University robotics groups keep asking us for a small bench-top parallel mechanism with five degrees of freedom that is statically balanced. With the power off and the gripper empty, it has to stay wherever a hand leaves it. The five are three moves, a turn about the upright axis, and the opening and closing of the gripper. Students will push it around by hand, and I don't want any wiring out at the gripper. We'd build each one to order, about two a year. Price it in the middle: labs compare offers, but they pay for something that moves smoothly.

Every customer wants to see the same demonstration. It picks up a round part, about 30 mm across, that stands on the bench in front of the base, lifts it to at least 250 mm, turns it by 10° or so and sets it down behind the base. Both spots should be within 160 mm of the base's centre line, so that one camera sees them. Payload is 0.1 kg, and the driven joints do 90° a second. Everything that moves has to stay within a 1.2 m wide bench and under a shelf 700 mm up. One person carries it, so 8 kg at most. It lives in an indoor lab, up to 35 °C. It runs from our stock controller, which stays a separate box: 24 V, 100 W, five motor outputs at 2 A peak, six encoder inputs with 5 V, and one 26-way plug.

We're a small machining and prototype shop. There is no money for moulds or dies, one fitter builds the whole machine, and our printer can't take a piece 300 mm long.

---

**What the demonstration asks of the arms**

The payload weighs 0.1 × 9.81 = 0.98 N. The part must be taken at bench level on both sides of the base. Hands push the machine about, so every drive must turn backwards easily, and balance has to come from the mechanism, not from brakes or gear friction.

**Two limbs, and a gripper with no motor**

A gripper motor at the wrist is the obvious choice. A 24 mm gear motor weighs 174 g, which at the end of a 190 mm link adds 33 kg mm to balance, and it needs wires along the arm. Instead, two limbs stand on columns at the ends of a 600 mm rail, and each wrist holds one handle of a pair of pliers. Moving the wrists together or apart works the grip.

Each limb has three base-side angles: swivel, upper link and forearm. Six angles, less the condition that both wrists stand at one height, leave the five freedoms. Five motors drive both swivels, both shoulders and the right forearm. The left forearm follows and has only an encoder.

The columns stand 536 mm apart. At the pick-up point, with the fingers along the base, one wrist is 224 mm below its shoulder and 288 mm out from it. That is 365 mm in a straight line. Two 190 mm links with the elbow stopped at 150° span 367 mm, so they just suffice.

**Forearm drive and levelling**

A motor at the elbow would again add 33 kg mm, or 0.33 kg more counterweight at 101 mm. The forearm is therefore moved from the shoulder by a lever and push rod, 95 mm from their pivots. Two more parallelograms, 48 mm high, keep the wrist upright without a drive.

The links run in four layers, 19 mm apart. Both forearm bars share a layer. At the steepest forearm angle, −62°, their centre lines are 48 × cos 62° = 22.5 mm apart. A 28 mm boss beside a 10 mm bar leaves 3.5 mm.

**Balance by weights**

Springs would be lighter, but they need anchors that keep their direction and careful tuning, and the mass limit leaves room for weights. The main weight is stainless steel, 56 × 28 mm: 68 cm³ × 8 g/cm³ = 0.54 kg, or 55 kg mm at 101 mm behind the shoulder. Its threaded rods stand 17.5 mm out of their nuts, for trimming.

The forearm's weight could hang on the forearm's own tail, but the upper link would then carry it too. Two 3 mm discs on the lever, 195 mm behind the shoulder, give 0.058 × 195 = 11 kg mm. On the 95 mm tail the same effect takes 0.12 kg, which adds 23 kg mm at the elbow. On the lever it adds nothing there.

**Torque at each axis**

The wrist height depends only on the right limb's two link angles, so that limb's drives carry the whole payload.

- Right shoulder: 0.98 N × 0.19 m = 0.19 N m at worst, against 0.4 N m rated.
- Right forearm: also 0.19 N m. A 15:30 bevel pair doubles the motor's torque, for 0.7 N m rated after losses.
- Left shoulder: no payload torque.
- Swivels: upright axes, so only acceleration and grip.

The motors are coreless, 24 V and 20 W, with 19:1 gearheads. At 300 rpm they are at least ten times faster than 90°/s needs, even through the bevel pair. A higher ratio would allow a smaller motor, but would resist the hand.

**Grip**

At 0.31 m reach a swivel gives 0.4 / 0.31 = 1.3 N at the handle. With a 30 mm part the handle's arm is 40 mm and the part's is 30 mm, so each jaw presses with 1.7 N. A square crook splits that between two pads at 1.2 N each. Four rubber pads at a friction of 0.6 hold 2.9 N. Bare plastic at 0.2 would hold about 1 N, which leaves no margin over the payload.

**Bearings and shafts**

Each swivel turns on an aluminium spindle in two 20 × 32 × 7 bearings, 32 mm apart. The payload at 0.40 m adds 0.98 × 400 / 32 = 12 N to each. Every driven shaft has two bearings of its own, and an Oldham coupling passes torque from the gearhead with little side load. The coupling sits inside an aluminium ring that also holds the motor in its bore.

The shoulder shaft runs inside the lever's hollow shaft. Link pivots are 5 mm pins in pairs of flanged bearings. Acetal spacers touch only the inner rings, and a circlip and a chosen shim close each stack.

**Plastic where it moves, metal where it turns**

At two machines a year nothing repays a mould. Columns, heads, short links and jaws are printed in ABS, and their bearing seats are then bored or reamed. The long links would warp on the printer, and the lower forearm is 313 mm long, so these are milled from ABS plate.

ABS is strong enough. The drive's 1.2 N m bends a 10 × 12 mm bar at 1200 / 200 = 6 MPa, against about 40 MPa. From the drive, the push rod sees at most 1.2 N m / (0.095 m × sin 30°) = 25 N, on 120 mm². Aluminium links would be more than twice as heavy, and the counterweights would grow with them.

ABS expands more than steel. From 20 to 35 °C a 32 mm seat opens by 32 × 0.000078 × 15 = 0.04 mm, so it is bored 0.08 mm under size.

**Stops and cables**

Hardened 3 mm pins in curved slots limit the swivels, levers and elbows. They are also the datum for the incremental encoders. No cable passes the shoulder. Leads hang in loops from the columns to a junction box on the rail, where one trunk lead leaves for the controller.

**Assembly and service**

One limb is built up after the other, pedestal first. The swivel motors are lowered in from above, with their plugs on. The bearing cartridges, turrets and heads follow, each built on the bench, so one fitter suffices. Then come levers, hubs and links, one by one, then the pliers and weights, and last the junction box.

A shoulder motor comes off with two screws. A swivel motor needs everything above its pedestal lifted away.

**Check against the brief**

- Five freedoms, no wiring at the gripper: met.
- Stays where it is left, empty: to be tested. The imbalance is estimated at up to 1.2 kg mm, or 0.012 N m, on each link axis. Washers on the rods trim the upper links, thinner discs the levers.
- Pushed by hand, smoothly: to be tested, above all the right forearm, where gearhead and bevels make 38:1; if it drags, that ratio must drop. The feet are only 92 mm apart, so about 7 × 9.81 × 46 / 500 = 6 N at 500 mm height tips the machine. The rail needs a clamp, which isn't in the model yet.
- 30 mm parts: met; the crooks take 25 to 38 mm.
- Pick and place: met in reach, with the elbow about 3° short of its stop. The part is taken 138 mm in front, lifted to 310 mm, turned by 12° and set down 142 mm behind. The pliers' lowest pins then clear the bench by only 1.5 mm, and 0.1 mm of play in the bevels alone drops the right wrist by 1 mm. The part must be gripped higher, and sag under load is to be tested.
- Payload 0.1 kg: met on torque; the grip is to be tested.
- 90°/s: met on motor speed.
- Bench width: met; the lever weights sweep 975 of 1200 mm.
- Shelf: met; the highest link reaches at most 593 of 700 mm.
- Mass: met by estimate, 7 of 8 kg.
- Controller: met, with five motors at 24 V and 2 A peak, six encoders and one 26-way plug. At rated torque each motor loses at most 1.1 × 24 − 0.4 × 31 = 14 W, so at 90°/s all five take under 80 of the 100 W.
- No moulds, and nothing of 300 mm or more printed: met.
- 35 °C: met for the room's heat. A 32 mm seat is loose at 52 °C, though, and the motors may reach 60 °C. That limit must drop unless tests show that the seats near a hot motor stay cooler.
- Price: not costed; parts and hours must be summed before an offer.

These weak spots stay open. The first two need stops that aren't drawn yet. The client must be asked whether the next two are bearable, and whether the stock controller can do the last:

- The limbs can touch once the pliers turn about 30° to the left, and only the controller prevents it.
- With an upper link upright, its levelling bars lie in line, and the other limb has to keep that wrist level.
- After each power-up the machine must be led onto its stops.
- A power cut releases the grip.
- The enclosed motors hold rated torque for minutes, not hours, so the controller has to limit their heat.

design.py (build123d, millimetres) builds the pieces and their assembly, and ends with product, the parts list, where each made piece names the folder of its shop programs. Part 1 of 3:

FILE: design.py
"""Five-axis statically balanced parallel mechanism: two counterweighted limbs that carry and work a pair of pliers."""

import math

from build123d import *


# Base rail: a 35 x 105 profile with slots of 8
RAIL_L, RAIL_W, RAIL_H = 600, 105, 35
SLOT_PITCH, SLOT_W = 35, 8
SLOT_LIP, SLOT_ROOM, SLOT_SIDE, SLOT_DEEP, SLOT_FLOOR = 2.1, 16.5, 6, 9, 10.5  # for slot 8 hammer nuts
RAIL_WALL, RAIL_CORE_D, RAIL_CORNER = 2.2, 6.8, 1.5
MOTOR_WELL_D = 38  # room for the swivel motor's tail
RUBBER_D, RUBBER_H, RUBBER_X, RUBBER_Y = 10, 3, 285, 46
DECK = RUBBER_H + RAIL_H
COLUMN_X = 268
FOOT_DOWELS, FOOT_DOWEL_OUT = [(x, -SLOT_PITCH / 2) for x in (-20, 20)], 4  # they set the columns' spacing and the swivels' zero

# Bought gear motor and encoder
MOTOR_D, MOTOR_L, GEARHEAD_L, MOTOR_CAP_L, ENCODER_L = 24, 74, 28, 9, 40
MOTOR_PILOT_D, MOTOR_PILOT_H, MOTOR_PCD, MOTOR_TAP = 14, 1, 19, 4
MOTOR_SHAFT_D, MOTOR_SHAFT_L, MOTOR_FLAT_L, FLAT_DEEP = 6, 10, 8, 0.5
OUTLET_W, OUTLET_H, OUTLET_L, TAG_PITCH = 9, 3, 4, 5  # the outlets of the ribbon and the leads
RING_D, RING_H, RING_SEAT_D = 26, 20, 26.05  # the ring that holds each motor in its bore and houses its coupling
RING_RECESS_D, RING_RECESS_DEEP = 23.4, 3.5  # for the heads of the gearhead's screws
RING_SCREW_R, RING_SPOT_D = 15.5, 7.5  # flanged screws on flat seats, half way along the ring

# Oldham coupling, size 13: every driven shaft has two bearings of its own, and a gearhead passes on nothing but torque
COUPLING_D, COUPLING_HUB_L, COUPLING_DISC_L, COUPLING_DISC_BORE = 12.7, 5.5, 5, 6.6
TONGUE_W, TONGUE_H, TONGUE_ROOM, COUPLING_AT = 3, 2.2, 0.1, 1.5  # the first hub stands that far from the motor's face, set with a feeler gauge on the pilot
COUPLING_GAP = 0.5  # end room between the disc and the driven hub, so that the disc slides freely and the gearhead takes no thrust
COUPLING_END = COUPLING_AT + 2 * COUPLING_HUB_L + COUPLING_DISC_L + COUPLING_GAP
STUB_AT = COUPLING_END - COUPLING_HUB_L

# Bearings: bore, outside, width, inner ring (ISO 15)
LINK_BEARING, FLANGE_D, FLANGE_T = (5, 13, 4, 7.6), 15, 1  # F695
SWIVEL_BEARING = (20, 32, 7, 23.8)  # 6804
LEVER_BEARING, LEVER_BEARING_FLANGE = (12, 21, 5, 14.9), (23, 1.1)  # F6801
GEAR_BEARING = (17, 26, 5, 19.9)  # 6803
SHOULDER_BEARING = (8, 16, 5, 10.6)  # 688
REAR_BEARING = (8, 14, 4, 10)  # MR148

# Fits
BREAK = 0.3  # lead-in chamfer
SLIP, PILOT_PLAY, PRINT_PLAY = 0.01, 0.1, 0.3  # play in a bearing, in a bored register and in a printed one
PRESS_SMALL, PRESS_LARGE, PRESS_STEEL = 0.05, 0.08, 0.012  # interference of a bearing's ring in ABS, still tight at 40 C, and in steel
PRESS_ALUMINIUM = 0.02
LINK_SEAT = LINK_BEARING[1] - PRESS_SMALL
SWIVEL_SEAT, LEVER_SEAT, GEAR_SEAT = (size[1] - PRESS_LARGE for size in (SWIVEL_BEARING, LEVER_BEARING, GEAR_BEARING))

# Dowels and stop pins (ISO 8734), and their reamed holes
DOWEL_D, DOWEL_L, STOP_PIN_L, DOWEL_ROOM = 3, 12, 16, 1  # a blind hole is that much deeper than its pin goes
DOWEL_IN_ABS, DOWEL_IN_METAL, DOWEL_FREE = DOWEL_D - PRESS_SMALL, DOWEL_D - PRESS_ALUMINIUM, DOWEL_D + PILOT_PLAY

# Ranges: the swivel about the line of the columns, upper link and forearm above the horizontal, and the angle between these two.
# Swivels, levers and elbows end at steel pins in curved slots, out of sight. These stops are also the encoders' datum
SWIVEL_RANGE, SHOULDER_RANGE, FOREARM_RANGE, ELBOW_RANGE = (-45, 45), (-25, 110), (-62, 20), (30, 150)
STOP_SLOT_W, SWIVEL_STOP_R, LEVER_STOP_R, ELBOW_STOP_R = 3.5, 24, 15, 13.5
SWIVEL_STOP_ANGLES, SWIVEL_STOP_OUT, SWIVEL_SLOT_DEEP, ELBOW_SLOT_DEEP = (90, 270), 5, 4.5, 5.5
LEVER_STOP_ANGLE, ELBOW_STOP_ANGLE = sum(FOREARM_RANGE) / 2, 180 - sum(ELBOW_RANGE) / 2

# Column; heights are counted from the top of the rail
FOOT_W, FOOT_FRONT, FOOT_H, FOOT_TAB, FOOT_SCREW_X = 52, 50, 33, 5, 13
FOOT_SLIT_W, FOOT_SLIT_H = 3.5, 13
TUBE_D, COLLAR_D, COLLAR_Z, COLLAR_TOP = 48, 68, 90, 110
COLLAR_PCD, COLLAR_SCREWS = 61, 8
LEAD_SLOT_W, LEAD_SLOT_H, LEAD_SLOT_Z = 10, 4, 78
GUTTER_D, GUTTER_DEEP, LEAD_WAY_W, LEAD_WAY_R = 32, 5, 4, 22.4  # the leads lie in a gutter and rise in grooves, clear of the nut and the housing
HOUSING_FLANGE_T, HOUSING_PILOT_D, HOUSING_PILOT_H = 6, 42, 5
HOUSING_D, HOUSING_BORE, HOUSING_RECESS_D = 38, 29, 42
SEAT_ROOM = 0.25  # above the lower bearing, so that the nut clamps the inner rings only
SWIVEL_MOTOR_Z, THROAT_H, LOWER_BEARING_Z, BEARING_SPAN = 43, 6, 68, 32
CHANNEL_W, RIBBON_SLOT_Z, RIBBON_SLOT_W, RIBBON_SLOT_H = 11, 16, 16, 12  # the ribbon's plug passes this slot
SPINDLE_NOSE_D, SPINDLE_THREAD_L, SPINDLE_SHOULDER_D = 12, 5.5, 23.5
SPINDLE_FLANGE_D, SPINDLE_FLANGE_T, SPINDLE_PCD = 40, 5, 32
RING_NUT_D, RING_NUT_H = 27, 3.5  # M20 x 1
TURRET_D, TURRET_GAP, TURRET_TOP = 56, 1, 186
TURRET_BORE, TURRET_FLOOR, TURRET_FLOOR_HOLE = 39, 3, 25
VENT_D, VENT_Z, VENT_ANGLE = 4, 175, 75
WINDOW_W, WINDOW_H, WINDOW_Z = 14, 18, 139
HOUSING_Z, TURRET_Z = COLLAR_TOP - HOUSING_FLANGE_T, COLLAR_TOP + TURRET_GAP
UPPER_BEARING_Z = LOWER_BEARING_Z + BEARING_SPAN
UPPER_BEARING_TOP = UPPER_BEARING_Z + SWIVEL_BEARING[2]
SPINDLE_Z = SWIVEL_MOTOR_Z + STUB_AT
SPINDLE_TOP = UPPER_BEARING_TOP + 1 + SPINDLE_FLANGE_T
SPINDLE_DOWEL = (0, SPINDLE_PCD / 2)
STOP_PIN_Z = COLLAR_TOP + SWIVEL_STOP_OUT - STOP_PIN_L

# Links: x is forward, and y runs through the four layers from the motor's side
UPPER_L, FOREARM_L, TAIL_L, RISE = 190, 190, 95, 48
BOSS_D, LINK_T, BAR_W, RISER_W, BLEND = 28, 12, 10, 12, 5
LAYER_PITCH, HEAD_LAYER = 19, 5
LEVEL_Y, HEAD_Y, FOREARM_Y, UPPER_Y = (HEAD_LAYER + k * LAYER_PITCH for k in (-1, 0, 1, 2))
WRIST_W, WRIST_OUT, WRIST_HEEL = 26, 24, 6
PIN_D, PIN_HEAD_T, PIN_END, PIN_PLAY, SPACER_D = 5, 1, 0.8, 0.05, 7.5  # a pin's head is as wide as its spacers
SPACER_BORE = PIN_D - SLIP - PRESS_SMALL  # pushed on, a spacer keeps the pin in its link
SHIM_D, SHIM_T = 10, 0.5  # DIN 988: one on each pin, chosen from 0.1 to 1 to set the end play
GROOVE_D, GROOVE_W, CIRCLIP_T = 4.8, 0.7, 0.6  # circlip DIN 471, 5 x 0.6

# Head
HEAD_BASE_T, SHOULDER_Z, HEAD_TOP = 7, 238, 308
HEAD_W, HEAD_T, HEAD_CORNER = 46, 20, 17
HEAD_PCD, HEAD_PILOT_H, HEAD_DOWEL_ANGLE, HEAD_DOWEL_OUT = 47, 3, 30, 5
SLEEVE_D, SLEEVE_END, SADDLE_END = 33, -38, -22
SADDLE_SLOT_W, SADDLE_SLOT_H, SADDLE_SLOT_Z = 4, 12, 201
KEY_SLOT_W, KEY_SLOT_H, KEY_SLOT_DROP = 4, 12, 4
BEARING_RECESS_D = 17
GEAR_SEAT_Y, GEAR_SCREW_Y, GEAR_ROOM_D, GEAR_ROOM_Y, PINION_ROOM_D = -13, -10, 24, -2, 16
HEAD_FACE, HEAD_PILOT_D = HEAD_Y + HEAD_T / 2, TURRET_BORE - PILOT_PLAY

# Bevel pair; the pinion runs in a carrier, and the shim under its hub sets the backlash
MODULE, PINION_TEETH, GEAR_TEETH, TOOTH_FACE, BACKLASH, PINION_HUB_D, GEAR_HUB_D = 0.75, 15, 30, 4, 0.08, 10, 19
CARRIER_TOP, CARRIER_H, PINION_SCREW_UP, PINION_SHAFT_TOP = SHOULDER_Z - 19, 11, 3, SHOULDER_Z - 8.5
CARRIER_Z, PINION_Z = CARRIER_TOP - CARRIER_H, CARRIER_TOP + FLANGE_T + SHIM_T
LEVER_MOTOR_Z = CARRIER_Z - RING_H

# Shoulder: hollow lever shaft with its flange, inner shaft and hub
LEVER_SHAFT_BORE, LEVER_SHAFT_COLLAR_D, LEVER_SHAFT_HEAD_D, LEVER_SHAFT_RELIEF_D = 8.5, 14.5, 20, 13
LEVER_BOSS_D, LEVER_FLANGE_T, LEVER_PCD, LEVER_SCREW_ANGLES = 37, 2.5, 28, (90, 150, 210, 270)
SHAFT_FLAT_L = 5
HUB_D, HUB_NOSE_D, HUB_T, HUB_PILOT_D, HUB_PILOT_L, HUB_PCD = 33, 10, 6, 12, 7, 19
HUB_DOWEL = (-HUB_PCD / 2, 0)  # it clocks the upper link to the elbow's stop pin
GEAR_END_Y = GEAR_SEAT_Y - GEAR_BEARING[2]
SHOULDER_MOTOR_Y, LEVER_SHAFT_Y = GEAR_END_Y - RING_H, GEAR_END_Y + REAR_BEARING[2] + 0.5
LEVER_BACK, LEVER_FACE, UPPER_BACK, UPPER_FACE = (layer + s * LINK_T / 2 for layer in (FOREARM_Y, UPPER_Y) for s in (-1, 1))
SHAFT_Y, SHAFT_END = SHOULDER_MOTOR_Y + STUB_AT, UPPER_BACK + HUB_PILOT_L
LEVER_PIN_END = LEVER_BACK - 0.5

# Counterweights
MAIN_ARM_L, MAIN_ARM_W, MAIN_ARM_T = 101, 20, 7
MAIN_PAD_D, ARM_SPIGOT_H, NUT_SUNK = 52, 3, 1.5
MAIN_WEIGHT_D, MAIN_WEIGHT_T, MAIN_WEIGHT_PCD = 56, 28, 42
WEIGHT_ROD_L = 60  # the rods stand out of the weight, to take more
LEVER_ARM_L, LEVER_ARM_W, LEVER_ARM_T, LEVER_ARM_PCD, LEVER_ARM_HOLE = 100, 12, 6, 21, 16
LEVER_PAD_D, LEVER_PAD_T, LEVER_WEIGHT_D, LEVER_WEIGHT_PCD = 46, 6, 40, 32
CUP_BORE_D, CUP_BORE_DEEP = 6, 2  # for the screws' heads
LEVER_WEIGHT_T, LEVER_WEIGHTS = 3, 2  # the stack that balances the forearms

# Pliers
JAW_BOSS_D, JAW_T, JAW_PITCH, JAW_BAR_W = 23, 10, 15, 9
HANDLE_L, FINGER_ROOT_L = 55, 42
FINGER_BEND, TIP_ROUND = 90, 1  # a square crook centres a round part
CRANK_AT, CRANK_STEP, CRANK_END = 12, 13.5, 21  # each finger is cranked by half the jaws' pitch, so that both lie in one plane
SHUT_ANGLE, OPEN_SPAN = 36, 106  # the fingertips meet with each handle at that angle, and the cranks meet the handles with the wrists that far apart
PAD_L, PAD_T, PAD_FROM_KNEE, TIP_PAD_L, TIP_PAD_AT = 16, 1, 17, 8, 50  # rubber on both flanks of each crook, and on each tip
FINGER_Z, GRIP_AT = (JAW_PITCH + JAW_T) / 2, 30  # the middle of a part 30 across, from the lower jaw's underside and from the pivot
LEFT_SOLE = 34  # below the wrist's lower pivot
WRIST_SOLE = {"left": LEFT_SOLE, "right": LEFT_SOLE - JAW_PITCH}  # the right wrist carries the upper jaw

# Junction box
BOX_X, BOX_W, BOX_D, BOX_H = -104, 52, 60, 15
BOX_WALL, BOX_FLOOR, BOX_POST_D, BOX_SCREW_Y = 1.6, 2, 9, -23.5
BOARD_W, BOARD_D, BOARD_T, BOARD_Z, BOARD_CORNER = 48, 56, 1.6, 4.8, 1
WAY_PITCH, SOCKET_WAYS, TRUNK_WAYS, SOCKET_PITCH = 2, 6, 13, 16  # JST PH and PHD
SOCKET_BODY, TRUNK_BODY, PLUG_OUT = (13.9, 7.6, 4.8), (27.9, 9.6, 6), 2.5
BOX_SCREWS = [(0, BOX_SCREW_Y), (0, BOX_SCREW_Y + SLOT_PITCH)]
BOX_Y = -SLOT_PITCH - BOX_SCREW_Y
BOOT_W, BOOT_L, BOOT_H, END_PLUG = 22, 30, 9, (21, 7, 5.5)  # the boot and the JST ZPD plug at the trunk lead's end
TRUNK_D, CLIP_X = 7, -25  # a P-clip in the rail's rear slot takes the pull off the trunk's plug
CLIP_W, CLIP_T, CLIP_BEND, CLIP_GAP, CLIP_HOLE, CLIP_SCREW_AT, CLIP_END = 10, 1.2, 1, 0.2, 4.4, 11.5, 16.5

CONNECTOR_D, CONNECTOR_L = 3.4, 18  # a bullet connector in each lead of a swivel motor; it passes the pedestal's slot

# Fasteners: clearance hole (ISO 273), head and key (ISO 4762), hole for a heat-set insert and its length
CLEAR = {2: 2.4, 3: 3.4, 4: 4.5, 5: 5.5}
CAP_HEAD = {2: (3.8, 1.5), 3: (5.5, 2.5), 4: (7, 3), 5: (8.5, 4)}
INSERT = {2: (3, 4), 3: (4, 5)}
SINK_D, SET_SCREW_L, FOOT_BORE_D = 6.72, 4, 11
BUTTON_FLANGE, BUTTON_D, BUTTON_H, RING_SCREW_L = (6.9, 0.7), 5.2, 1.65, 8  # ISO 7380-2 M3
NUT_AF, NUT_HEX_H, NUT_H = 5.5, 2.4, 4  # ISO 10511 M3
WASHER = {3: (7, 3.2, 0.5), 4: (9, 4.3, 0.8), 5: (10, 5.3, 1)}  # ISO 7089: outside, bore, thickness
HAMMER_L, HAMMER_W, HAMMER_T, HAMMER_BEVEL, HAMMER_NECK = 16, 7.8, 4.2, 1.8, 1.6  # hammer nut for slot 8

SWIVEL = {"left": -41, "right": 191}
SHOULDER = {"left": 66, "right": 41.5}
RIGHT_FOREARM = -10.5
SIDES = {"left": -1, "right": 1}

UP = (Align.CENTER, Align.CENTER, Align.MIN)
DOWN = (Align.CENTER, Align.CENTER, Align.MAX)


def sin(degrees):
    return math.sin(math.radians(degrees))


def cos(degrees):
    return math.cos(math.radians(degrees))


def bolt_circle(pcd, count=4, start=45):
    return [(pcd / 2 * cos(start + k * 360 / count), pcd / 2 * sin(start + k * 360 / count)) for k in range(count)]


def on_circle(r, *angles):
    return [(r * cos(angle), r * sin(angle)) for angle in angles]


def stop_reach(r, limits):
    """The angle from the middle of a stop's slot to the centres of its round ends, which the pin meets at the ends of that range."""
    return (limits[1] - limits[0]) / 2 - math.degrees((STOP_SLOT_W - DOWEL_D) / 2 / r)


def stop_slot(r, limits, middle=0):
    reach = stop_reach(r, limits)
    with BuildSketch() as slot:
        with BuildLine():
            arc = CenterArc((0, 0), r, middle - reach, 2 * reach)
        SlotArc(arc, STOP_SLOT_W)
    return slot.sketch


def stepped(start, *steps):
    """Corners (r, z) of a row of (diameter, end) steps that begins at z = start."""
    corners = []
    for d, end in steps:
        corners += [(d / 2, start), (d / 2, end)]
        start = end
    return corners


def broken(outside, inside=(), edge=BREAK):
    """A turned piece's half section, up the outside and down the inside, with its square outer edges chamfered."""
    corners = [*outside, *(reversed(inside) if inside else [(0, outside[-1][1]), (0, outside[0][1])])]
    points = []
    for a, b, c in zip(corners[-1:] + corners, corners, corners[1:] + corners[:1]):
        before, after = math.dist(a, b), math.dist(b, c)
        turn = ((b[0] - a[0]) * (c[1] - b[1]) - (b[1] - a[1]) * (c[0] - b[0])) / before / after
        if b[0] > 0 and turn > 0.99 and min(before, after) > 2 * edge:
            points += [tuple(q + (p - q) * edge / run for p, q in zip(other, b)) for other, run in ((a, before), (c, after))]
        else:
            points.append(b)
    return points


def half_section(points, plane=Plane.XZ):
    with BuildSketch(plane) as sketch:
        with BuildLine():
            Polyline(*points, close=True)
        make_face()
    return sketch.sketch


def radial(angle, r, z):
    """A plane at radius r that looks outward from the z axis."""
    return Plane((r * cos(angle), r * sin(angle), z), x_dir=(0, 0, -1), z_dir=(cos(angle), sin(angle), 0))


def rims(part, *diameters):
    """The full circles of those diameters."""
    return [e for e in part.edges().filter_by(GeomType.CIRCLE) if e.is_closed and any(abs(2 * e.radius - d) < 1e-4 for d in diameters)]


def flat(d, start, end):
    """What is milled off a shaft of that diameter for a set screw on +x."""
    with BuildPart() as cut:
        with Locations((d / 2 - FLAT_DEEP, 0, start)):
            Box(1, d, end - start, align=(Align.MIN, Align.CENTER, Align.MIN))
    return cut.part


def reamed(d, depth):
    """A close hole with its lead-in, down from z = 0."""
    with BuildPart() as hole:
        revolve(half_section([(0, -depth), (d / 2, -depth), (d / 2, -BREAK), (d / 2 + BREAK, 0), (0, 0)]), Axis.Z)
    return hole.part


def link_outline(bosses, width):
    """Round bosses (x, diameter) in a row, blended into one bar."""
    with BuildSketch() as sketch:
        with Locations((bosses[0][0], 0)):
            Rectangle(bosses[-1][0] - bosses[0][0], width, align=(Align.MIN, Align.CENTER))
        for x, d in bosses:
            with Locations((x, 0)):
                Circle(d / 2)
        fillet([v for v in sketch.vertices() if abs(abs(v.Y) - width / 2) < 1e-4], BLEND)
    return sketch.sketch


# ---------------------------------------------------------------- base and column


def rail_section():
    """The profile across the rail: x along its width, y along its height, about its middle."""
    half, lip = RAIL_H / 2, RAIL_H / 2 - SLOT_LIP
    flank = [(SLOT_W / 2, half), (SLOT_W / 2, lip), (SLOT_ROOM / 2, lip), (SLOT_ROOM / 2, half - SLOT_SIDE), (SLOT_FLOOR / 2, half - SLOT_DEEP)]
    web, core = SLOT_ROOM / 2 + RAIL_WALL, RAIL_CORE_D / 2 + RAIL_WALL
    side = [(half - web, half - RAIL_WALL), (half - web, web), (half - core, core)]
    side += [(x, -y) for x, y in reversed(side)]
    with BuildSketch() as section:
        RectangleRounded(RAIL_W, RAIL_H, RAIL_CORNER)
        slots = [Pos(k * SLOT_PITCH, 0) * Rot(0, 0, turn) for k in (-1, 0, 1) for turn in (0, 180)]
        with Locations(*slots, *[Pos(k * SLOT_PITCH, 0) * Rot(0, 0, -90 * k) for k in (-1, 1)]):
            Polygon(*reversed(flank), *[(-x, y) for x, y in flank], align=None, mode=Mode.SUBTRACT)
        with GridLocations(SLOT_PITCH, 0, 3, 1):
            Circle(RAIL_CORE_D / 2, mode=Mode.SUBTRACT)
        with GridLocations(SLOT_PITCH, 0, 2, 1):
            Polygon(*reversed(side), *[(-x, y) for x, y in side], align=None, mode=Mode.SUBTRACT)
        void = half - RAIL_WALL - web
        with GridLocations(RAIL_W - 2 * RAIL_WALL - void, RAIL_H - 2 * RAIL_WALL - void, 2, 2):
            Rectangle(void, void, mode=Mode.SUBTRACT)
    return section.sketch


def make_base_rail():
    with BuildPart() as rail:
        extrude(Plane.YZ * rail_section(), amount=RAIL_L / 2, both=True)
        with GridLocations(2 * COLUMN_X, 0, 2, 1):
            Hole(MOTOR_WELL_D / 2)
        with Locations(*[(s * COLUMN_X + x, y, RAIL_H / 2) for s in (-1, 1) for x, y in FOOT_DOWELS]):
            add(reamed(DOWEL_FREE, FOOT_DOWEL_OUT), mode=Mode.SUBTRACT)
    return rail.part


def make_pedestal():
    ring_top, throat = SWIVEL_MOTOR_Z + RING_H, MOTOR_D + 0.6
    cone, gutter = (MOTOR_WELL_D - throat) / 2, ring_top - GUTTER_DEEP
    with BuildPart() as pedestal:
        with BuildSketch():
            RectangleRounded(FOOT_W, 2 * FOOT_FRONT, 2)
        extrude(amount=FOOT_TAB)
        with BuildSketch():
            with Locations((0, (FOOT_W / 2 - FOOT_FRONT) / 2)):
                RectangleRounded(FOOT_W, FOOT_FRONT + FOOT_W / 2, 2)
        extrude(amount=FOOT_H)
        revolve(half_section(broken(stepped(FOOT_H - 1, (TUBE_D, COLLAR_Z), (COLLAR_D, HOUSING_Z)))), Axis.Z)
        room = [(0, 0), (MOTOR_WELL_D / 2, 0), (MOTOR_WELL_D / 2, SWIVEL_MOTOR_Z - THROAT_H - cone)]
        room += stepped(SWIVEL_MOTOR_Z - THROAT_H, (throat, SWIVEL_MOTOR_Z), (RING_SEAT_D, ring_top - 1))
        room += [(RING_SEAT_D / 2 + 1, ring_top), (GUTTER_D / 2, ring_top), (GUTTER_D / 2, gutter), (HOUSING_PILOT_D / 2, gutter)]
        room += [(HOUSING_PILOT_D / 2, HOUSING_Z - 0.5), (HOUSING_PILOT_D / 2 + 0.5, HOUSING_Z), (0, HOUSING_Z)]
        revolve(half_section(room), Axis.Z, mode=Mode.SUBTRACT)
        Box(CHANNEL_W, MOTOR_WELL_D - 2, ring_top, align=UP, mode=Mode.SUBTRACT)  # way for the motor's leads and for air
        with BuildSketch(radial(90, 0, RIBBON_SLOT_Z)) as slot:
            Rectangle(RIBBON_SLOT_H, RIBBON_SLOT_W)
            chamfer(slot.vertices().group_by(Axis.X)[0], RIBBON_SLOT_W / 4)  # a short bridge for the printer
        extrude(amount=FOOT_W, mode=Mode.SUBTRACT)
        for angle in (180, 270):
            with BuildSketch(radial(angle, 0, LEAD_SLOT_Z)):
                SlotOverall(LEAD_SLOT_W, LEAD_SLOT_H, rotation=90)
            extrude(amount=TUBE_D, mode=Mode.SUBTRACT)
            with Locations(radial(angle, GUTTER_D / 2 + 1, gutter)):
                Box(LEAD_SLOT_Z - gutter, LEAD_WAY_W, LEAD_WAY_R - GUTTER_D / 2 - 1, align=(Align.MAX, Align.CENTER, Align.MIN), mode=Mode.SUBTRACT)
        with Locations(*[radial(a, RING_SCREW_R, SWIVEL_MOTOR_Z + RING_H / 2) for a in (0, 180)]):
            add(ring_screw_hole(), mode=Mode.SUBTRACT)
        with Locations(*[Plane((x, y, 0), z_dir=(0, 0, -1)) for x, y in FOOT_DOWELS]):
            add(reamed(DOWEL_IN_ABS, DOWEL_L - FOOT_DOWEL_OUT + DOWEL_ROOM), mode=Mode.SUBTRACT)
        with Locations(*[(x, y, HOUSING_Z) for x, y in on_circle(SWIVEL_STOP_R, *SWIVEL_STOP_ANGLES)]):
            add(reamed(DOWEL_FREE, HOUSING_Z - STOP_PIN_Z + DOWEL_ROOM), mode=Mode.SUBTRACT)
        with Locations((0, 0, FOOT_TAB)):
            with GridLocations(2 * FOOT_SCREW_X, 2 * SLOT_PITCH, 2, 2):
                Cylinder(CLEAR[5] / 2, FOOT_TAB, align=DOWN, mode=Mode.SUBTRACT)
        with Locations(*[(s * FOOT_SCREW_X, -SLOT_PITCH, FOOT_TAB) for s in (-1, 1)]):
            Cylinder(FOOT_BORE_D / 2, FOOT_H - FOOT_TAB, align=UP, mode=Mode.SUBTRACT)
            Box(FOOT_SLIT_W, FOOT_FRONT - SLOT_PITCH, FOOT_SLIT_H, align=(Align.CENTER, Align.MAX, Align.MIN), mode=Mode.SUBTRACT)
        with Locations(*[(x, y, HOUSING_Z) for x, y in bolt_circle(COLLAR_PCD, COLLAR_SCREWS)]):
            Hole(INSERT[2][0] / 2, INSERT[2][1] + 2)
    return pedestal.part


def ring_screw_hole():
    """Clearance, flat seat and driver's way for a ring's screw; the seat lies at z = 0."""
    with BuildPart() as hole:
        Cylinder(CLEAR[3] / 2, 4, align=DOWN)
        Cylinder(RING_SPOT_D / 2, 10, align=UP)
    return hole.part


def housing_section():
    seat, width = SWIVEL_SEAT, SWIVEL_BEARING[2]
    outside = stepped(LOWER_BEARING_Z, (HOUSING_D, HOUSING_Z - HOUSING_PILOT_H), (HOUSING_PILOT_D - PILOT_PLAY, HOUSING_Z), (COLLAR_D, COLLAR_TOP))
    inside = stepped(LOWER_BEARING_Z, (seat, LOWER_BEARING_Z + width + SEAT_ROOM), (HOUSING_BORE, UPPER_BEARING_Z), (seat, UPPER_BEARING_TOP), (HOUSING_RECESS_D, COLLAR_TOP))
    return broken(outside, inside)


def make_bearing_housing():
    with BuildPart() as housing:
        revolve(half_section(housing_section()), Axis.Z)
        with Locations(*bolt_circle(COLLAR_PCD, COLLAR_SCREWS)):
            Cylinder(CLEAR[2] / 2, COLLAR_TOP, align=UP, mode=Mode.SUBTRACT)
        with Locations(*[(x, y, COLLAR_TOP) for x, y in on_circle(SWIVEL_STOP_R, *SWIVEL_STOP_ANGLES)]):
            add(reamed(DOWEL_IN_ABS, HOUSING_FLANGE_T), mode=Mode.SUBTRACT)
    return housing.part


def spindle_section():
    return broken(stepped(SPINDLE_Z, (MOTOR_SHAFT_D - SLIP, SPINDLE_Z + COUPLING_HUB_L), (SPINDLE_NOSE_D, LOWER_BEARING_Z - SPINDLE_THREAD_L), (SWIVEL_BEARING[0], UPPER_BEARING_TOP),
                          (SPINDLE_SHOULDER_D, SPINDLE_TOP - SPINDLE_FLANGE_T), (SPINDLE_FLANGE_D, SPINDLE_TOP)))


def make_spindle():
    with BuildPart() as spindle:
        revolve(half_section(spindle_section()), Axis.Z)
        with Locations(*[(x, y, SPINDLE_TOP) for x, y in bolt_circle(SPINDLE_PCD)]):
            Hole(1.5, SPINDLE_FLANGE_T)
        with Locations((*SPINDLE_DOWEL, SPINDLE_TOP)):
            add(reamed(DOWEL_IN_METAL, SPINDLE_FLANGE_T), mode=Mode.SUBTRACT)
        add(flat(MOTOR_SHAFT_D, SPINDLE_Z, SPINDLE_Z + SHAFT_FLAT_L), mode=Mode.SUBTRACT)
    return spindle.part


def sleeve_section(d, bore, length, edge=BREAK):
    return broken(stepped(0, (d, length)), stepped(0, (bore, length)), edge)


def make_sleeve(d, bore, length, edge=BREAK):
    with BuildPart() as sleeve:
        revolve(half_section(sleeve_section(d, bore, length, edge)), Axis.Z)
    return sleeve.part


HEAD_DOWEL, = on_circle(HEAD_PCD / 2, HEAD_DOWEL_ANGLE)
SPINDLE_SPACER = (SPINDLE_SHOULDER_D, SWIVEL_BEARING[0] + PILOT_PLAY, BEARING_SPAN - SWIVEL_BEARING[2], 0.2)


def make_spindle_spacer():
    return make_sleeve(*SPINDLE_SPACER)


def make_turret():
    inside = stepped(TURRET_Z, (SPINDLE_FLANGE_D + PILOT_PLAY, SPINDLE_TOP), (TURRET_FLOOR_HOLE, SPINDLE_TOP + TURRET_FLOOR), (TURRET_BORE, TURRET_TOP))
    with BuildPart() as turret:
        revolve(half_section(broken(stepped(TURRET_Z, (TURRET_D, TURRET_TOP)), inside)), Axis.Z)
        for angle in SWIVEL_STOP_ANGLES:
            extrude(Pos(0, 0, TURRET_Z) * stop_slot(SWIVEL_STOP_R, SWIVEL_RANGE, angle), amount=SWIVEL_SLOT_DEEP, dir=(0, 0, 1), mode=Mode.SUBTRACT)
        with Locations(Plane((*SPINDLE_DOWEL, SPINDLE_TOP), z_dir=(0, 0, -1))):
            add(reamed(DOWEL_FREE, TURRET_FLOOR), mode=Mode.SUBTRACT)
        with Locations((*HEAD_DOWEL, TURRET_TOP)):
            add(reamed(DOWEL_IN_ABS, DOWEL_L - HEAD_DOWEL_OUT + DOWEL_ROOM), mode=Mode.SUBTRACT)
        with Locations(*[(x, y, SPINDLE_TOP + TURRET_FLOOR) for x, y in bolt_circle(SPINDLE_PCD)]):
            Hole(CLEAR[3] / 2, TURRET_FLOOR)
        with Locations(*[(x, y, TURRET_TOP) for x, y in bolt_circle(HEAD_PCD, 3, 90)]):
            Hole(INSERT[3][0] / 2, INSERT[3][1] + 2)
        with Locations(*[radial(VENT_ANGLE + 120 * k, 0, VENT_Z) for k in range(3)]):
            Cylinder(VENT_D / 2, TURRET_D, align=UP, mode=Mode.SUBTRACT)
        with BuildSketch(radial(180, 0, WINDOW_Z)):
            RectangleRounded(WINDOW_H, WINDOW_W, 3)
        extrude(amount=TURRET_D, mode=Mode.SUBTRACT)
    return turret.part


def ring_section():
    return broken(stepped(0, (RING_D, RING_H)), stepped(0, (MOTOR_PILOT_D, RING_H - RING_RECESS_DEEP), (RING_RECESS_D, RING_H)))


def make_motor_ring():
    with BuildPart() as ring:
        revolve(half_section(ring_section()), Axis.Z)
        with Locations(*bolt_circle(MOTOR_PCD)):
            Hole(CLEAR[2] / 2)
        with Locations(radial(0, 0, RING_H / 2)):
            Cylinder(1.5, 2 * RING_D, mode=Mode.SUBTRACT)
    return ring.part


# ---------------------------------------------------------------- head and shoulder


LEVER_PIN, = on_circle(LEVER_STOP_R, LEVER_STOP_ANGLE)  # forward and down from the shoulder


def make_head():
    base_top, back = TURRET_TOP + HEAD_BASE_T, HEAD_Y - HEAD_T / 2
    seat, recess = LINK_SEAT, (HEAD_T - LINK_T) / 2
    axis = Plane((0, 0, SHOULDER_Z), x_dir=(1, 0, 0), z_dir=(0, 1, 0))
    with BuildPart() as head:
        with BuildSketch(Plane.XZ.offset(-HEAD_FACE)) as plate:
            with Locations((0, base_top - 2)):
                Rectangle(HEAD_W, HEAD_TOP - base_top + 2, align=(Align.CENTER, Align.MIN))
            fillet(plate.vertices().group_by(Axis.Y)[-1], HEAD_CORNER)
        extrude(amount=HEAD_T)
        fillet([e for e in head.edges() if e.center().Z > base_top and abs(e.center().Y - HEAD_Y) > 1], 1)
        revolve(half_section(broken(stepped(TURRET_TOP - HEAD_PILOT_H, (HEAD_PILOT_D, TURRET_TOP), (TURRET_D, base_top)))), Axis.Z)
        with BuildSketch(Plane.XZ.offset(-back)):
            with Locations((0, base_top)):
                Rectangle(SLEEVE_D, SHOULDER_Z - base_top, align=(Align.CENTER, Align.MIN))
        extrude(amount=back - SADDLE_END)
        with Locations(axis.offset(SLEEVE_END)):
            Cylinder(SLEEVE_D / 2, back - SLEEVE_END, align=UP)
        flange_d, flange_t = LEVER_BEARING_FLANGE
        bores = stepped(SLEEVE_END, (RING_SEAT_D, GEAR_END_Y - BREAK)) + stepped(GEAR_END_Y, (GEAR_SEAT, GEAR_SEAT_Y), (GEAR_ROOM_D, GEAR_ROOM_Y),
                                                                                 (LEVER_SEAT, HEAD_FACE - flange_t), (flange_d + PRINT_PLAY, HEAD_FACE))
        revolve(axis * half_section([(0, SLEEVE_END), *bores, (0, HEAD_FACE)]), Axis(axis.origin, axis.z_dir), mode=Mode.SUBTRACT)
        with Locations((0, 0, CARRIER_TOP)):
            Cylinder(RING_SEAT_D / 2, CARRIER_TOP, align=DOWN, mode=Mode.SUBTRACT)
            Cylinder(PINION_ROOM_D / 2, SHOULDER_Z - CARRIER_TOP, align=UP, mode=Mode.SUBTRACT)
        with Locations(*[Plane((0, HEAD_Y + s * HEAD_T / 2, SHOULDER_Z + RISE), z_dir=(0, s, 0)) for s in (-1, 1)]):
            CounterBoreHole(seat / 2, BEARING_RECESS_D / 2, recess, HEAD_T / 2)
        chamfer(rims(head, seat) + [e for e in rims(head, LEVER_SEAT, RING_SEAT_D, SLEEVE_D) if e.arc_center.Y > HEAD_FACE - flange_t - 0.1 or e.arc_center.Y < SLEEVE_END + 0.1 or e.arc_center.Z < TURRET_TOP], BREAK)
        ring_y = SHOULDER_MOTOR_Y + RING_H / 2
        with Locations(*[Pos(0, y) * radial(a, RING_SCREW_R, z).location for a in (0, 180) for y, z in ((0, LEVER_MOTOR_Z + RING_H / 2), (ring_y, SHOULDER_Z))]):
            add(ring_screw_hole(), mode=Mode.SUBTRACT)
        with Locations(Plane((LEVER_PIN[0], HEAD_FACE, SHOULDER_Z + LEVER_PIN[1]), z_dir=(0, 1, 0))):
            add(reamed(DOWEL_IN_ABS, HEAD_FACE - LEVER_PIN_END + STOP_PIN_L + DOWEL_ROOM), mode=Mode.SUBTRACT)
        with Locations(Plane((*HEAD_DOWEL, TURRET_TOP), z_dir=(0, 0, -1))):
            add(reamed(DOWEL_FREE, HEAD_DOWEL_OUT + DOWEL_ROOM), mode=Mode.SUBTRACT)
        with BuildSketch(radial(0, 0, SHOULDER_Z - KEY_SLOT_DROP)):  # a key reaches the bevel gear's set screw here
            with Locations((0, GEAR_SCREW_Y)):
                SlotOverall(KEY_SLOT_H, KEY_SLOT_W)
        extrude(amount=HEAD_W, mode=Mode.SUBTRACT)
        with BuildSketch(radial(270, 0, SADDLE_SLOT_Z)):
            SlotOverall(SADDLE_SLOT_H, SADDLE_SLOT_W)
        extrude(amount=TURRET_D / 2, mode=Mode.SUBTRACT)
        with Locations(*[(x, y, base_top) for x, y in bolt_circle(HEAD_PCD, 3, 90)]):
            Cylinder(CLEAR[3] / 2, HEAD_BASE_T, align=DOWN, mode=Mode.SUBTRACT)
    return head.part


PINION_CARRIER = (RING_D, LINK_BEARING[1] - PRESS_STEEL, CARRIER_H)
PINION_SHAFT_Z, PINION_FLAT_Z = LEVER_MOTOR_Z + STUB_AT, PINION_Z + 0.5


def make_pinion_carrier():
    return make_sleeve(*PINION_CARRIER)


def pinion_shaft_section():
    return broken(stepped(PINION_SHAFT_Z, (PIN_D - SLIP, PINION_SHAFT_Z + COUPLING_HUB_L), (SPACER_D, CARRIER_Z - FLANGE_T), (PIN_D - SLIP, PINION_SHAFT_TOP)))


def make_pinion_shaft():
    with BuildPart() as shaft:
        revolve(half_section(pinion_shaft_section()), Axis.Z)
        for start in (PINION_SHAFT_Z, PINION_FLAT_Z):
            add(flat(PIN_D, start, start + SHAFT_FLAT_L), mode=Mode.SUBTRACT)
    return shaft.part


# The shoulder's turned pieces lie along z at the y that they have in the limb.
LEVER_SCREWS = on_circle(LEVER_PCD / 2, *LEVER_SCREW_ANGLES)
ELBOW_PIN, = on_circle(ELBOW_STOP_R, ELBOW_STOP_ANGLE)
LEVER_FLANGE_Y, HUB_SCREW_Y = LEVER_BACK - LEVER_FLANGE_T, UPPER_BACK - HUB_T / 2


def lever_shaft_section():
    seat = LEVER_FACE - SHOULDER_BEARING[2]
    outside = stepped(LEVER_SHAFT_Y, (LEVER_BEARING[0] - SLIP, HEAD_FACE), (LEVER_SHAFT_COLLAR_D, LEVER_FLANGE_Y), (LEVER_BOSS_D, LEVER_BACK), (LEVER_SHAFT_HEAD_D - 2 * SLIP, LEVER_FACE))
    inside = stepped(LEVER_SHAFT_Y, (LEVER_SHAFT_BORE, seat - 0.5), (LEVER_SHAFT_RELIEF_D, seat), (SHOULDER_BEARING[1] - PRESS_STEEL, LEVER_FACE))
    return broken(outside, inside)


def make_lever_shaft():
    """Its flange carries the lever, and has the slot for the head's stop pin."""
    with BuildPart() as shaft:
        revolve(half_section(lever_shaft_section()), Axis.Z)
        add(flat(LEVER_BEARING[0], GEAR_SCREW_Y - SHAFT_FLAT_L / 2, GEAR_SCREW_Y + SHAFT_FLAT_L / 2), mode=Mode.SUBTRACT)
        extrude(Pos(0, 0, LEVER_FLANGE_Y) * stop_slot(LEVER_STOP_R, FOREARM_RANGE), amount=LEVER_FLANGE_T, dir=(0, 0, 1), mode=Mode.SUBTRACT)
        with Locations(*[Plane((x, y, LEVER_FLANGE_Y), z_dir=(0, 0, -1)) for x, y in LEVER_SCREWS]):
            CounterSinkHole(CLEAR[3] / 2, SINK_D / 2, LEVER_FLANGE_T, 90)
    return shaft.part


def shoulder_shaft_section():
    return broken(stepped(SHAFT_Y, (MOTOR_SHAFT_D - SLIP, SHAFT_Y + COUPLING_HUB_L), (REAR_BEARING[3], GEAR_END_Y), (SHOULDER_BEARING[0] - SLIP, SHAFT_END)))


def make_shoulder_shaft():
    with BuildPart() as shaft:
        revolve(half_section(shoulder_shaft_section()), Axis.Z)
        add(flat(MOTOR_SHAFT_D, SHAFT_Y, SHAFT_Y + SHAFT_FLAT_L), mode=Mode.SUBTRACT)
        add(flat(SHOULDER_BEARING[0], HUB_SCREW_Y - SHAFT_FLAT_L / 2, HUB_SCREW_Y + SHAFT_FLAT_L / 2), mode=Mode.SUBTRACT)
    return shaft.part


def hub_section():
    outside = stepped(LEVER_FACE, (HUB_NOSE_D, UPPER_BACK - HUB_T), (HUB_D, UPPER_BACK), (HUB_PILOT_D - 2 * SLIP, SHAFT_END))
    return broken(outside, stepped(LEVER_FACE, (SHOULDER_BEARING[0], SHAFT_END)))


def make_shoulder_hub():
    with BuildPart() as hub:
        revolve(half_section(hub_section()), Axis.Z)
        with Locations(*[(x, y, UPPER_BACK) for x, y in bolt_circle(HUB_PCD)]):
            Hole(1.5, HUB_T)
        with Locations((*ELBOW_PIN, UPPER_BACK), (*HUB_DOWEL, UPPER_BACK)):
            add(reamed(DOWEL_IN_METAL, HUB_T), mode=Mode.SUBTRACT)
        with Locations(radial(0, 0, HUB_SCREW_Y)):
            Cylinder(1.5, HUB_D, align=UP, mode=Mode.SUBTRACT)
    return hub.part


# ---------------------------------------------------------------- links

BAR_PIVOTS, FOREARM_PIVOTS, ELBOW_PIVOTS = (0, UPPER_L), (-TAIL_L, 0, FOREARM_L), (0, RISE)


def make_link(pivots, width):
    with BuildPart() as link:
        extrude(link_outline([(x, BOSS_D) for x in pivots], width), amount=LINK_T)
        with Locations(*[(x, 0) for x in pivots]):
            Hole(LINK_SEAT / 2)
        chamfer(link.edges().filter_by(Plane.XY), BREAK)
    return link.part


def make_bar():
    """Levelling bar, push rod and upper forearm are one piece."""
    return make_link(BAR_PIVOTS, BAR_W)


def make_lower_forearm():
    return make_link(FOREARM_PIVOTS, BAR_W)


def make_elbow_link():
    return make_link(ELBOW_PIVOTS, RISER_W)


def make_upper_link():
    with BuildPart() as link:
        extrude(link_outline([(0, BOSS_D), (UPPER_L, BOSS_D)], BAR_W), amount=LINK_T)
        Hole(HUB_PILOT_D / 2)
        with Locations(HUB_DOWEL):
            Hole(DOWEL_FREE / 2)
        with Locations((UPPER_L, 0)):
            Hole(LINK_SEAT / 2)
        chamfer(link.edges().filter_by(Plane.XY), BREAK)
        with Locations(*bolt_circle(HUB_PCD)):
            Hole(CLEAR[3] / 2)
    return link.part


def make_lever():
    """The slot in its front face takes the hub's stop pin, and so limits the elbow."""
    with BuildPart() as lever:
        extrude(link_outline([(-TAIL_L, BOSS_D), (0, LEVER_BOSS_D)], BAR_W), amount=LINK_T)
        Hole(LEVER_SHAFT_HEAD_D / 2)
        with Locations((-TAIL_L, 0)):
            Hole(LINK_SEAT / 2)
        chamfer(lever.edges().filter_by(Plane.XY), BREAK)
        extrude(stop_slot(ELBOW_STOP_R, ELBOW_RANGE), amount=ELBOW_SLOT_DEEP, dir=(0, 0, 1), mode=Mode.SUBTRACT)
        with Locations(*[(x, y, LINK_T) for x, y in LEVER_SCREWS]):
            Hole(INSERT[3][0] / 2, INSERT[3][1] + 2)
        with Locations(*[(x - TAIL_L, y, LINK_T) for x, y in bolt_circle(LEVER_ARM_PCD)]):
            Hole(INSERT[2][0] / 2, INSERT[2][1] + 2)
    return lever.part


def make_wrist_link(sole):
    foot = Plane((WRIST_OUT, -sole, LINK_T / 2), x_dir=(1, 0, 0), z_dir=(0, 1, 0))
    with BuildPart() as wrist:
        with BuildSketch() as side:
            add(Rot(0, 0, 90) * link_outline([(0, WRIST_W), (RISE, BOSS_D)], RISER_W))
            Rectangle(WRIST_W, sole, align=(Align.CENTER, Align.MAX))
            with Locations((0, -sole)):
                Rectangle(WRIST_OUT, JAW_T, align=(Align.MIN, Align.MIN))
            fillet(side.vertices().group_by(Axis.Y)[0].sort_by(Axis.X)[0], WRIST_HEEL)
        extrude(amount=LINK_T)
        with Locations((0, 0), (0, RISE)):
            Hole(LINK_SEAT / 2)
        with Locations(foot):
            Cylinder(JAW_BOSS_D / 2, JAW_T, align=UP)
            Cylinder(LINK_SEAT / 2, JAW_T, align=UP, mode=Mode.SUBTRACT)
        chamfer(rims(wrist, LINK_SEAT), BREAK)
    return wrist.part


def make_left_wrist_link():
    return make_wrist_link(WRIST_SOLE["left"])


def make_right_wrist_link():
    return make_wrist_link(WRIST_SOLE["right"])


def make_jaw():
    """One half of the pliers, about its pivot; the other half is the same piece turned over."""
    low, high, far = FINGER_Z - JAW_T / 2, FINGER_Z + JAW_T / 2, 2 * HANDLE_L
    wide_open = 180 - 2 * math.degrees(math.asin(OPEN_SPAN / 2 / HANDLE_L))
    with BuildPart() as jaw:
        with BuildSketch() as plan:
            with BuildLine():
                FilletPolyline((-HANDLE_L, 0), (FINGER_ROOT_L, 0), (FINGER_ROOT_L * (1 + cos(FINGER_BEND)), -FINGER_ROOT_L * sin(FINGER_BEND)), radius=JAW_BAR_W)
                offset(amount=JAW_BAR_W / 2)
            make_face()
            with Locations(Rot(0, 0, -SHUT_ANGLE) * Pos(GRIP_AT, PAD_T)):
                Rectangle(far, far, align=(Align.MIN, Align.MAX), mode=Mode.SUBTRACT)
            fillet(plan.vertices().sort_by(Axis.Y)[0], TIP_ROUND)
            with Locations((0, 0), (-HANDLE_L, 0)):
                Circle(JAW_BOSS_D / 2)
        extrude(amount=high, dir=(0, 0, 1))
        side = [(-far, 0), (CRANK_AT, 0), (CRANK_END, low), (far, low), (far, high), (CRANK_STEP, high), (CRANK_STEP, JAW_T + CRANK_STEP - CRANK_AT), (CRANK_AT, JAW_T), (-far, JAW_T)]
        extrude(half_section(side), amount=far, both=True, mode=Mode.INTERSECT)
        with Locations(Rot(0, 0, wide_open) * Pos(0, 0, JAW_PITCH - 1)):  # the face on which the other handle stops
            Box(far, JAW_BAR_W, JAW_T, align=UP, mode=Mode.SUBTRACT)
        with Locations((0, 0), (-HANDLE_L, 0)):
            Hole(LINK_SEAT / 2)
        chamfer(rims(jaw, LINK_SEAT), BREAK)
    return jaw.part


def make_pad(length):
    with BuildPart() as pad:
        Box(length, JAW_T, PAD_T, align=UP)
    return pad.part


def make_jaw_pad():
    return make_pad(PAD_L)


def make_tip_pad():
    return make_pad(TIP_PAD_L)


def stack(layers, thickness=LINK_T, pitch=LAYER_PITCH):
    """The length over the bearings of a pivot."""
    return (layers - 1) * pitch + thickness + 2 * FLANGE_T


def pin_section(grip, stock=0):
    """The head's underside lies on z = 0."""
    return broken(stepped(-PIN_HEAD_T, (SPACER_D, 0), (PIN_D - SLIP + 2 * stock, grip + PIN_PLAY + GROOVE_W + PIN_END)))


def make_pin(grip):
    with BuildPart() as pin:
        revolve(half_section(pin_section(grip)), Axis.Z)
        with BuildSketch(Plane.XZ):
            with Locations((PIN_D / 2, grip + PIN_PLAY + GROOVE_W / 2)):
                Rectangle(PIN_D - GROOVE_D, GROOVE_W)
        revolve(axis=Axis.Z, mode=Mode.SUBTRACT)
    return pin.part


SHORT_GRIP, LONG_GRIP, JAW_GRIP = (length + SHIM_T for length in (stack(2), stack(3), stack(2, JAW_T, JAW_PITCH)))
LINK_SPACER = (SPACER_D, SPACER_BORE, LAYER_PITCH - stack(1), 0.15)
JAW_SPACER = (SPACER_D, SPACER_BORE, JAW_PITCH - stack(1, JAW_T), 0.15)


def make_short_pin():
    return make_pin(SHORT_GRIP)


def make_long_pin():
    return make_pin(LONG_GRIP)


def make_pliers_pin():
    return make_pin(JAW_GRIP)


def make_link_spacer():
    return make_sleeve(*LINK_SPACER)


def make_pliers_spacer():
    return make_sleeve(*JAW_SPACER)


# ---------------------------------------------------------------- counterweights


def make_main_weight_arm():
    with BuildPart() as arm:
        extrude(link_outline([(-MAIN_ARM_L, MAIN_PAD_D), (0, BOSS_D)], MAIN_ARM_W), amount=MAIN_ARM_T)
        chamfer(arm.edges().filter_by(Plane.XY), BREAK)
        Cylinder((HUB_PILOT_D - PRINT_PLAY) / 2, MAIN_ARM_T + ARM_SPIGOT_H, align=UP)
        chamfer(arm.edges().group_by(Axis.Z)[-1], BREAK)
        with Locations(*bolt_circle(HUB_PCD), *[(x - MAIN_ARM_L, y) for x, y in bolt_circle(MAIN_WEIGHT_PCD)]):
            Hole(CLEAR[3] / 2)
        with BuildSketch(Plane.XY.offset(MAIN_ARM_T)):
            with Locations(*[(x - MAIN_ARM_L, y) for x, y in bolt_circle(MAIN_WEIGHT_PCD)]):
                RegularPolygon((NUT_AF + PRINT_PLAY) / 2, 6, major_radius=False)
        extrude(amount=-NUT_SUNK, mode=Mode.SUBTRACT)
    return arm.part


def make_lever_weight_arm():
    """Its end is a cup that takes the stack of weights."""
    with BuildPart() as arm:
        extrude(link_outline([(-LEVER_ARM_L, LEVER_PAD_D), (0, BOSS_D)], LEVER_ARM_W), amount=LEVER_ARM_T)
        with Locations((-LEVER_ARM_L, 0)):
            Cylinder(LEVER_PAD_D / 2, LEVER_PAD_T, align=DOWN)
            Cylinder((LEVER_WEIGHT_D + PRINT_PLAY) / 2, LEVER_ARM_T, align=UP, mode=Mode.SUBTRACT)
        Hole(LEVER_ARM_HOLE / 2)
        chamfer(arm.edges().group_by(Axis.Z)[0] + arm.edges().group_by(Axis.Z)[-1], BREAK)
        with Locations(*bolt_circle(LEVER_ARM_PCD)):
            Hole(CLEAR[2] / 2)
        with Locations(*[Plane((x - LEVER_ARM_L, y, -LEVER_PAD_T), z_dir=(0, 0, -1)) for x, y in bolt_circle(LEVER_WEIGHT_PCD, start=0)]):
            CounterBoreHole(CLEAR[3] / 2, CUP_BORE_D / 2, CUP_BORE_DEEP)
    return arm.part


def main_weight_section():
    return broken(stepped(0, (MAIN_WEIGHT_D, MAIN_WEIGHT_T)), edge=0.5)

def make_main_weight():
    with BuildPart() as weight:
        revolve(half_section(main_weight_section()), Axis.Z)
        with Locations(*bolt_circle(MAIN_WEIGHT_PCD)):
            Hole(CLEAR[3] / 2)
    return weight.part


def make_lever_weight():
    with BuildPart() as weight:
        Cylinder(LEVER_WEIGHT_D / 2, LEVER_WEIGHT_T, align=UP)
        with Locations(*bolt_circle(LEVER_WEIGHT_PCD, start=0)):
            Hole(CLEAR[3] / 2)
    return weight.part


# ---------------------------------------------------------------- junction box

BOARD_TOP = BOARD_Z + BOARD_T
# Each socket's mouth lies at the board's edge and looks along its own +y: three for the left limb, three for the right, and the trunk.
SOCKETS = [(s * BOARD_W / 2, k * SOCKET_PITCH, -90 * s) for s in (-1, 1) for k in (-1, 0, 1)]
TRUNK_SOCKET = (0, BOARD_D / 2, 0)


def make_box_tray():
    with BuildPart() as tray:
        with BuildSketch():
            RectangleRounded(BOX_W, BOX_D, 3)
        extrude(amount=BOARD_TOP - 0.2)
        with BuildSketch(Plane.XY.offset(BOARD_Z)):
            RectangleRounded(BOX_W - 2 * BOX_WALL, BOX_D - 2 * BOX_WALL, BOARD_CORNER)
        extrude(amount=BOARD_T, mode=Mode.SUBTRACT)
        with BuildSketch(Plane.XY.offset(BOX_FLOOR)):
            RectangleRounded(BOARD_W - 3, BOARD_D - 3, BOARD_CORNER)
        extrude(amount=BOARD_Z, mode=Mode.SUBTRACT)
        with Locations(*BOX_SCREWS):
            Cylinder(BOX_POST_D / 2, BOARD_Z, align=UP)
            Hole(CLEAR[4] / 2)
    return tray.part


def make_box_lid():
    with BuildPart() as lid:
        with BuildSketch(Plane.XY.offset(BOARD_TOP)):
            RectangleRounded(BOX_W, BOX_D, 3)
        extrude(amount=BOX_H - BOARD_TOP)
        chamfer(lid.edges().group_by(Axis.Z)[-1], 0.5)
        with BuildSketch(Plane.XY.offset(BOX_H - BOX_FLOOR)):
            RectangleRounded(BOX_W - 2 * BOX_WALL, BOX_D - 2 * BOX_WALL, BOARD_CORNER)
        extrude(amount=-BOX_H, mode=Mode.SUBTRACT)
        with Locations((0, 0, BOARD_TOP)):
            Box(2 * BOX_W, 2 * SOCKET_PITCH + SOCKET_BODY[0] + 1, SOCKET_BODY[2] + 0.5, align=UP, mode=Mode.SUBTRACT)
        with Locations((0, BOX_D / 2, BOARD_TOP)):
            Box(TRUNK_BODY[0] + 1, 4 * BOX_WALL, TRUNK_BODY[2] + 0.5, align=UP, mode=Mode.SUBTRACT)
        with Locations(*[(x, y, BOARD_TOP) for x, y in BOX_SCREWS]):
            Cylinder((BOX_POST_D - 1) / 2, BOX_H - BOARD_TOP, align=UP)
            Hole(CLEAR[4] / 2)
    return lid.part


def make_junction_board():
    with BuildPart() as board:
        with BuildSketch():
            RectangleRounded(BOARD_W, BOARD_D, BOARD_CORNER)
        extrude(amount=BOARD_T)
        with Locations(*BOX_SCREWS):
            Hole(CLEAR[4] / 2)
    return board.part


# ---------------------------------------------------------------- bought pieces


def make_cap_screw(d, length):
    head, key = CAP_HEAD[d]
    with BuildPart() as screw:
        revolve(half_section(broken(stepped(-length, (d, 0), (head, d)), edge=d / 10)), Axis.Z)
        with BuildSketch(Plane.XY.offset(d)):
            RegularPolygon(key / 2, 6, major_radius=False)
        extrude(amount=-0.55 * d, mode=Mode.SUBTRACT)
    return screw.part


def make_countersunk_screw(length):
    with BuildPart() as screw:
        revolve(half_section([(0, -length), (1.2, -length), (1.5, 0.3 - length), (1.5, 1.5 - SINK_D / 2), (SINK_D / 2, 0), (0, 0)]), Axis.Z)
        with BuildSketch():
            RegularPolygon(1, 6, major_radius=False)
        extrude(amount=-1.3, mode=Mode.SUBTRACT)
    return screw.part


def make_button_screw():
    flange_d, flange_t = BUTTON_FLANGE
    with BuildPart() as screw:
        with BuildSketch(Plane.XZ):
            with BuildLine():
                Polyline((1.3, BUTTON_H), (0, BUTTON_H), (0, -RING_SCREW_L), (1.5 - BREAK, -RING_SCREW_L), (1.5, BREAK - RING_SCREW_L), (1.5, 0), (flange_d / 2, 0), (flange_d / 2, flange_t), (BUTTON_D / 2, flange_t))
                RadiusArc((BUTTON_D / 2, flange_t), (1.3, BUTTON_H), -BUTTON_D / 2)
            make_face()
        revolve(axis=Axis.Z)
        with BuildSketch(Plane.XY.offset(BUTTON_H)):
            RegularPolygon(1, 6, major_radius=False)
        extrude(amount=-1.1, mode=Mode.SUBTRACT)
    return screw.part


def make_rod(bottom, top):
    """A dowel or a threaded rod, 3 across."""
    with BuildPart() as rod:
        revolve(half_section(broken(stepped(bottom, (DOWEL_D, top)))), Axis.Z)
    return rod.part


def make_coupling_hub(bore):
    """Its tongue and its set screw lie along x."""
    with BuildPart() as hub:
        revolve(half_section(sleeve_section(COUPLING_D, bore, COUPLING_HUB_L + TONGUE_H)), Axis.Z)
        with Locations(*[(0, s * (COUPLING_D + TONGUE_W) / 2, COUPLING_HUB_L) for s in (-1, 1)]):
            Box(2 * COUPLING_D, COUPLING_D, TONGUE_H, align=UP, mode=Mode.SUBTRACT)
        with Locations(radial(0, 0, COUPLING_HUB_L / 2)):
            Cylinder(1.5, COUPLING_D, align=UP, mode=Mode.SUBTRACT)
    return hub.part


def make_coupling_disc():
    with BuildPart() as disc:
        add(make_tube(COUPLING_D, COUPLING_DISC_BORE, 0, COUPLING_DISC_L))
        with Locations((0, 0, 0), Pos(0, 0, COUPLING_DISC_L) * Rot(0, 0, 90)):
            Box(2 * COUPLING_D, TONGUE_W, 2 * (TONGUE_H + TONGUE_ROOM), mode=Mode.SUBTRACT)
    return disc.part


def make_set_screw():
    with BuildPart() as screw:
        revolve(half_section(broken(stepped(-SET_SCREW_L, (3, 0)))), Axis.Z)
        with BuildSketch():
            RegularPolygon(0.75, 6, major_radius=False)
        extrude(amount=-1.5, mode=Mode.SUBTRACT)
    return screw.part


def make_lock_nut():
    with BuildPart() as nut:
        with BuildSketch():
            RegularPolygon(NUT_AF / 2, 6, major_radius=False)
        extrude(amount=NUT_HEX_H)
        Cylinder(NUT_AF / 2 - BREAK, NUT_H, align=UP)
        Hole(1.5)
    return nut.part


def make_tube(d, bore, bottom, top):
    with BuildPart() as tube:
        with BuildSketch(Plane.XY.offset(bottom)):
            Circle(d / 2)
            Circle(bore / 2, mode=Mode.SUBTRACT)
        extrude(amount=top - bottom)
    return tube.part


def make_washer(size):
    d, bore, thickness = WASHER[size]
    return make_tube(d, bore, 0, thickness)


def make_insert(d):
    return make_tube(INSERT[d][0], d, -INSERT[d][1], 0)


def make_hammer_nut(d):
    with BuildPart() as nut:
        flank = [(HAMMER_L / 2, 0), (HAMMER_L / 2, HAMMER_BEVEL - HAMMER_T), (HAMMER_L / 2 - HAMMER_BEVEL, -HAMMER_T)]
        extrude(half_section([*flank, *[(-y, z) for y, z in reversed(flank)]], Plane.YZ), amount=HAMMER_W / 2, both=True)
        Box(HAMMER_W, HAMMER_W, HAMMER_NECK, align=UP)
        Hole(d / 2)
    return nut.part


def make_ring_nut():
    with BuildPart() as nut:
        revolve(half_section(sleeve_section(RING_NUT_D, SWIVEL_BEARING[0], RING_NUT_H)), Axis.Z)
        with PolarLocations(RING_NUT_D / 2, 4):
            Box(3, 3, RING_NUT_H, align=UP, mode=Mode.SUBTRACT)
    return nut.part


def make_rubber_foot():
    with BuildPart() as foot:
        Cone(0.42 * RUBBER_D, RUBBER_D / 2, RUBBER_H, align=DOWN)
    return foot.part


def make_circlip():
    r, band, lug, gap = GROOVE_D / 2, 1.1, 2.5, 0.8
    with BuildPart() as clip:
        with BuildSketch():
            with Locations((0, 0.2 * band)):
                Circle(r + 0.8 * band)
            Rectangle(4.2, r + lug, align=(Align.CENTER, Align.MAX))
            Circle(r + lug, mode=Mode.INTERSECT)
            Circle(r, mode=Mode.SUBTRACT)
            Rectangle(gap, r + 2 * lug, align=(Align.CENTER, Align.MAX), mode=Mode.SUBTRACT)
            with Locations((-1.25, -3.7), (1.25, -3.7)):
                Circle(0.5, mode=Mode.SUBTRACT)
        extrude(amount=CIRCLIP_T)
    return clip.part


def ball_path(size, bottom, play=0):
    """The section that the balls sweep, half a millimetre deep in the inner ring's raceway."""
    _, d, width, land = size
    ball = (d - land) / 2 * 0.7
    with BuildSketch(Plane.XZ) as path:
        with Locations((land / 2 - 0.5 + ball / 2, bottom + width / 2)):
            Circle(ball / 2 + play)
    return path.sketch


def make_inner_ring(size, flange=None, balls=False):
    bore, _, width, land = size
    bottom = flange[1] - width if flange else 0
    with BuildPart() as ring:
        revolve(half_section(broken(stepped(bottom, (land, bottom + width)), stepped(bottom, (bore, bottom + width)), 0.2)), Axis.Z)
        if flange or balls:
            revolve(ball_path(size, bottom, 0.02), Axis.Z, mode=Mode.SUBTRACT)
    return ring.part
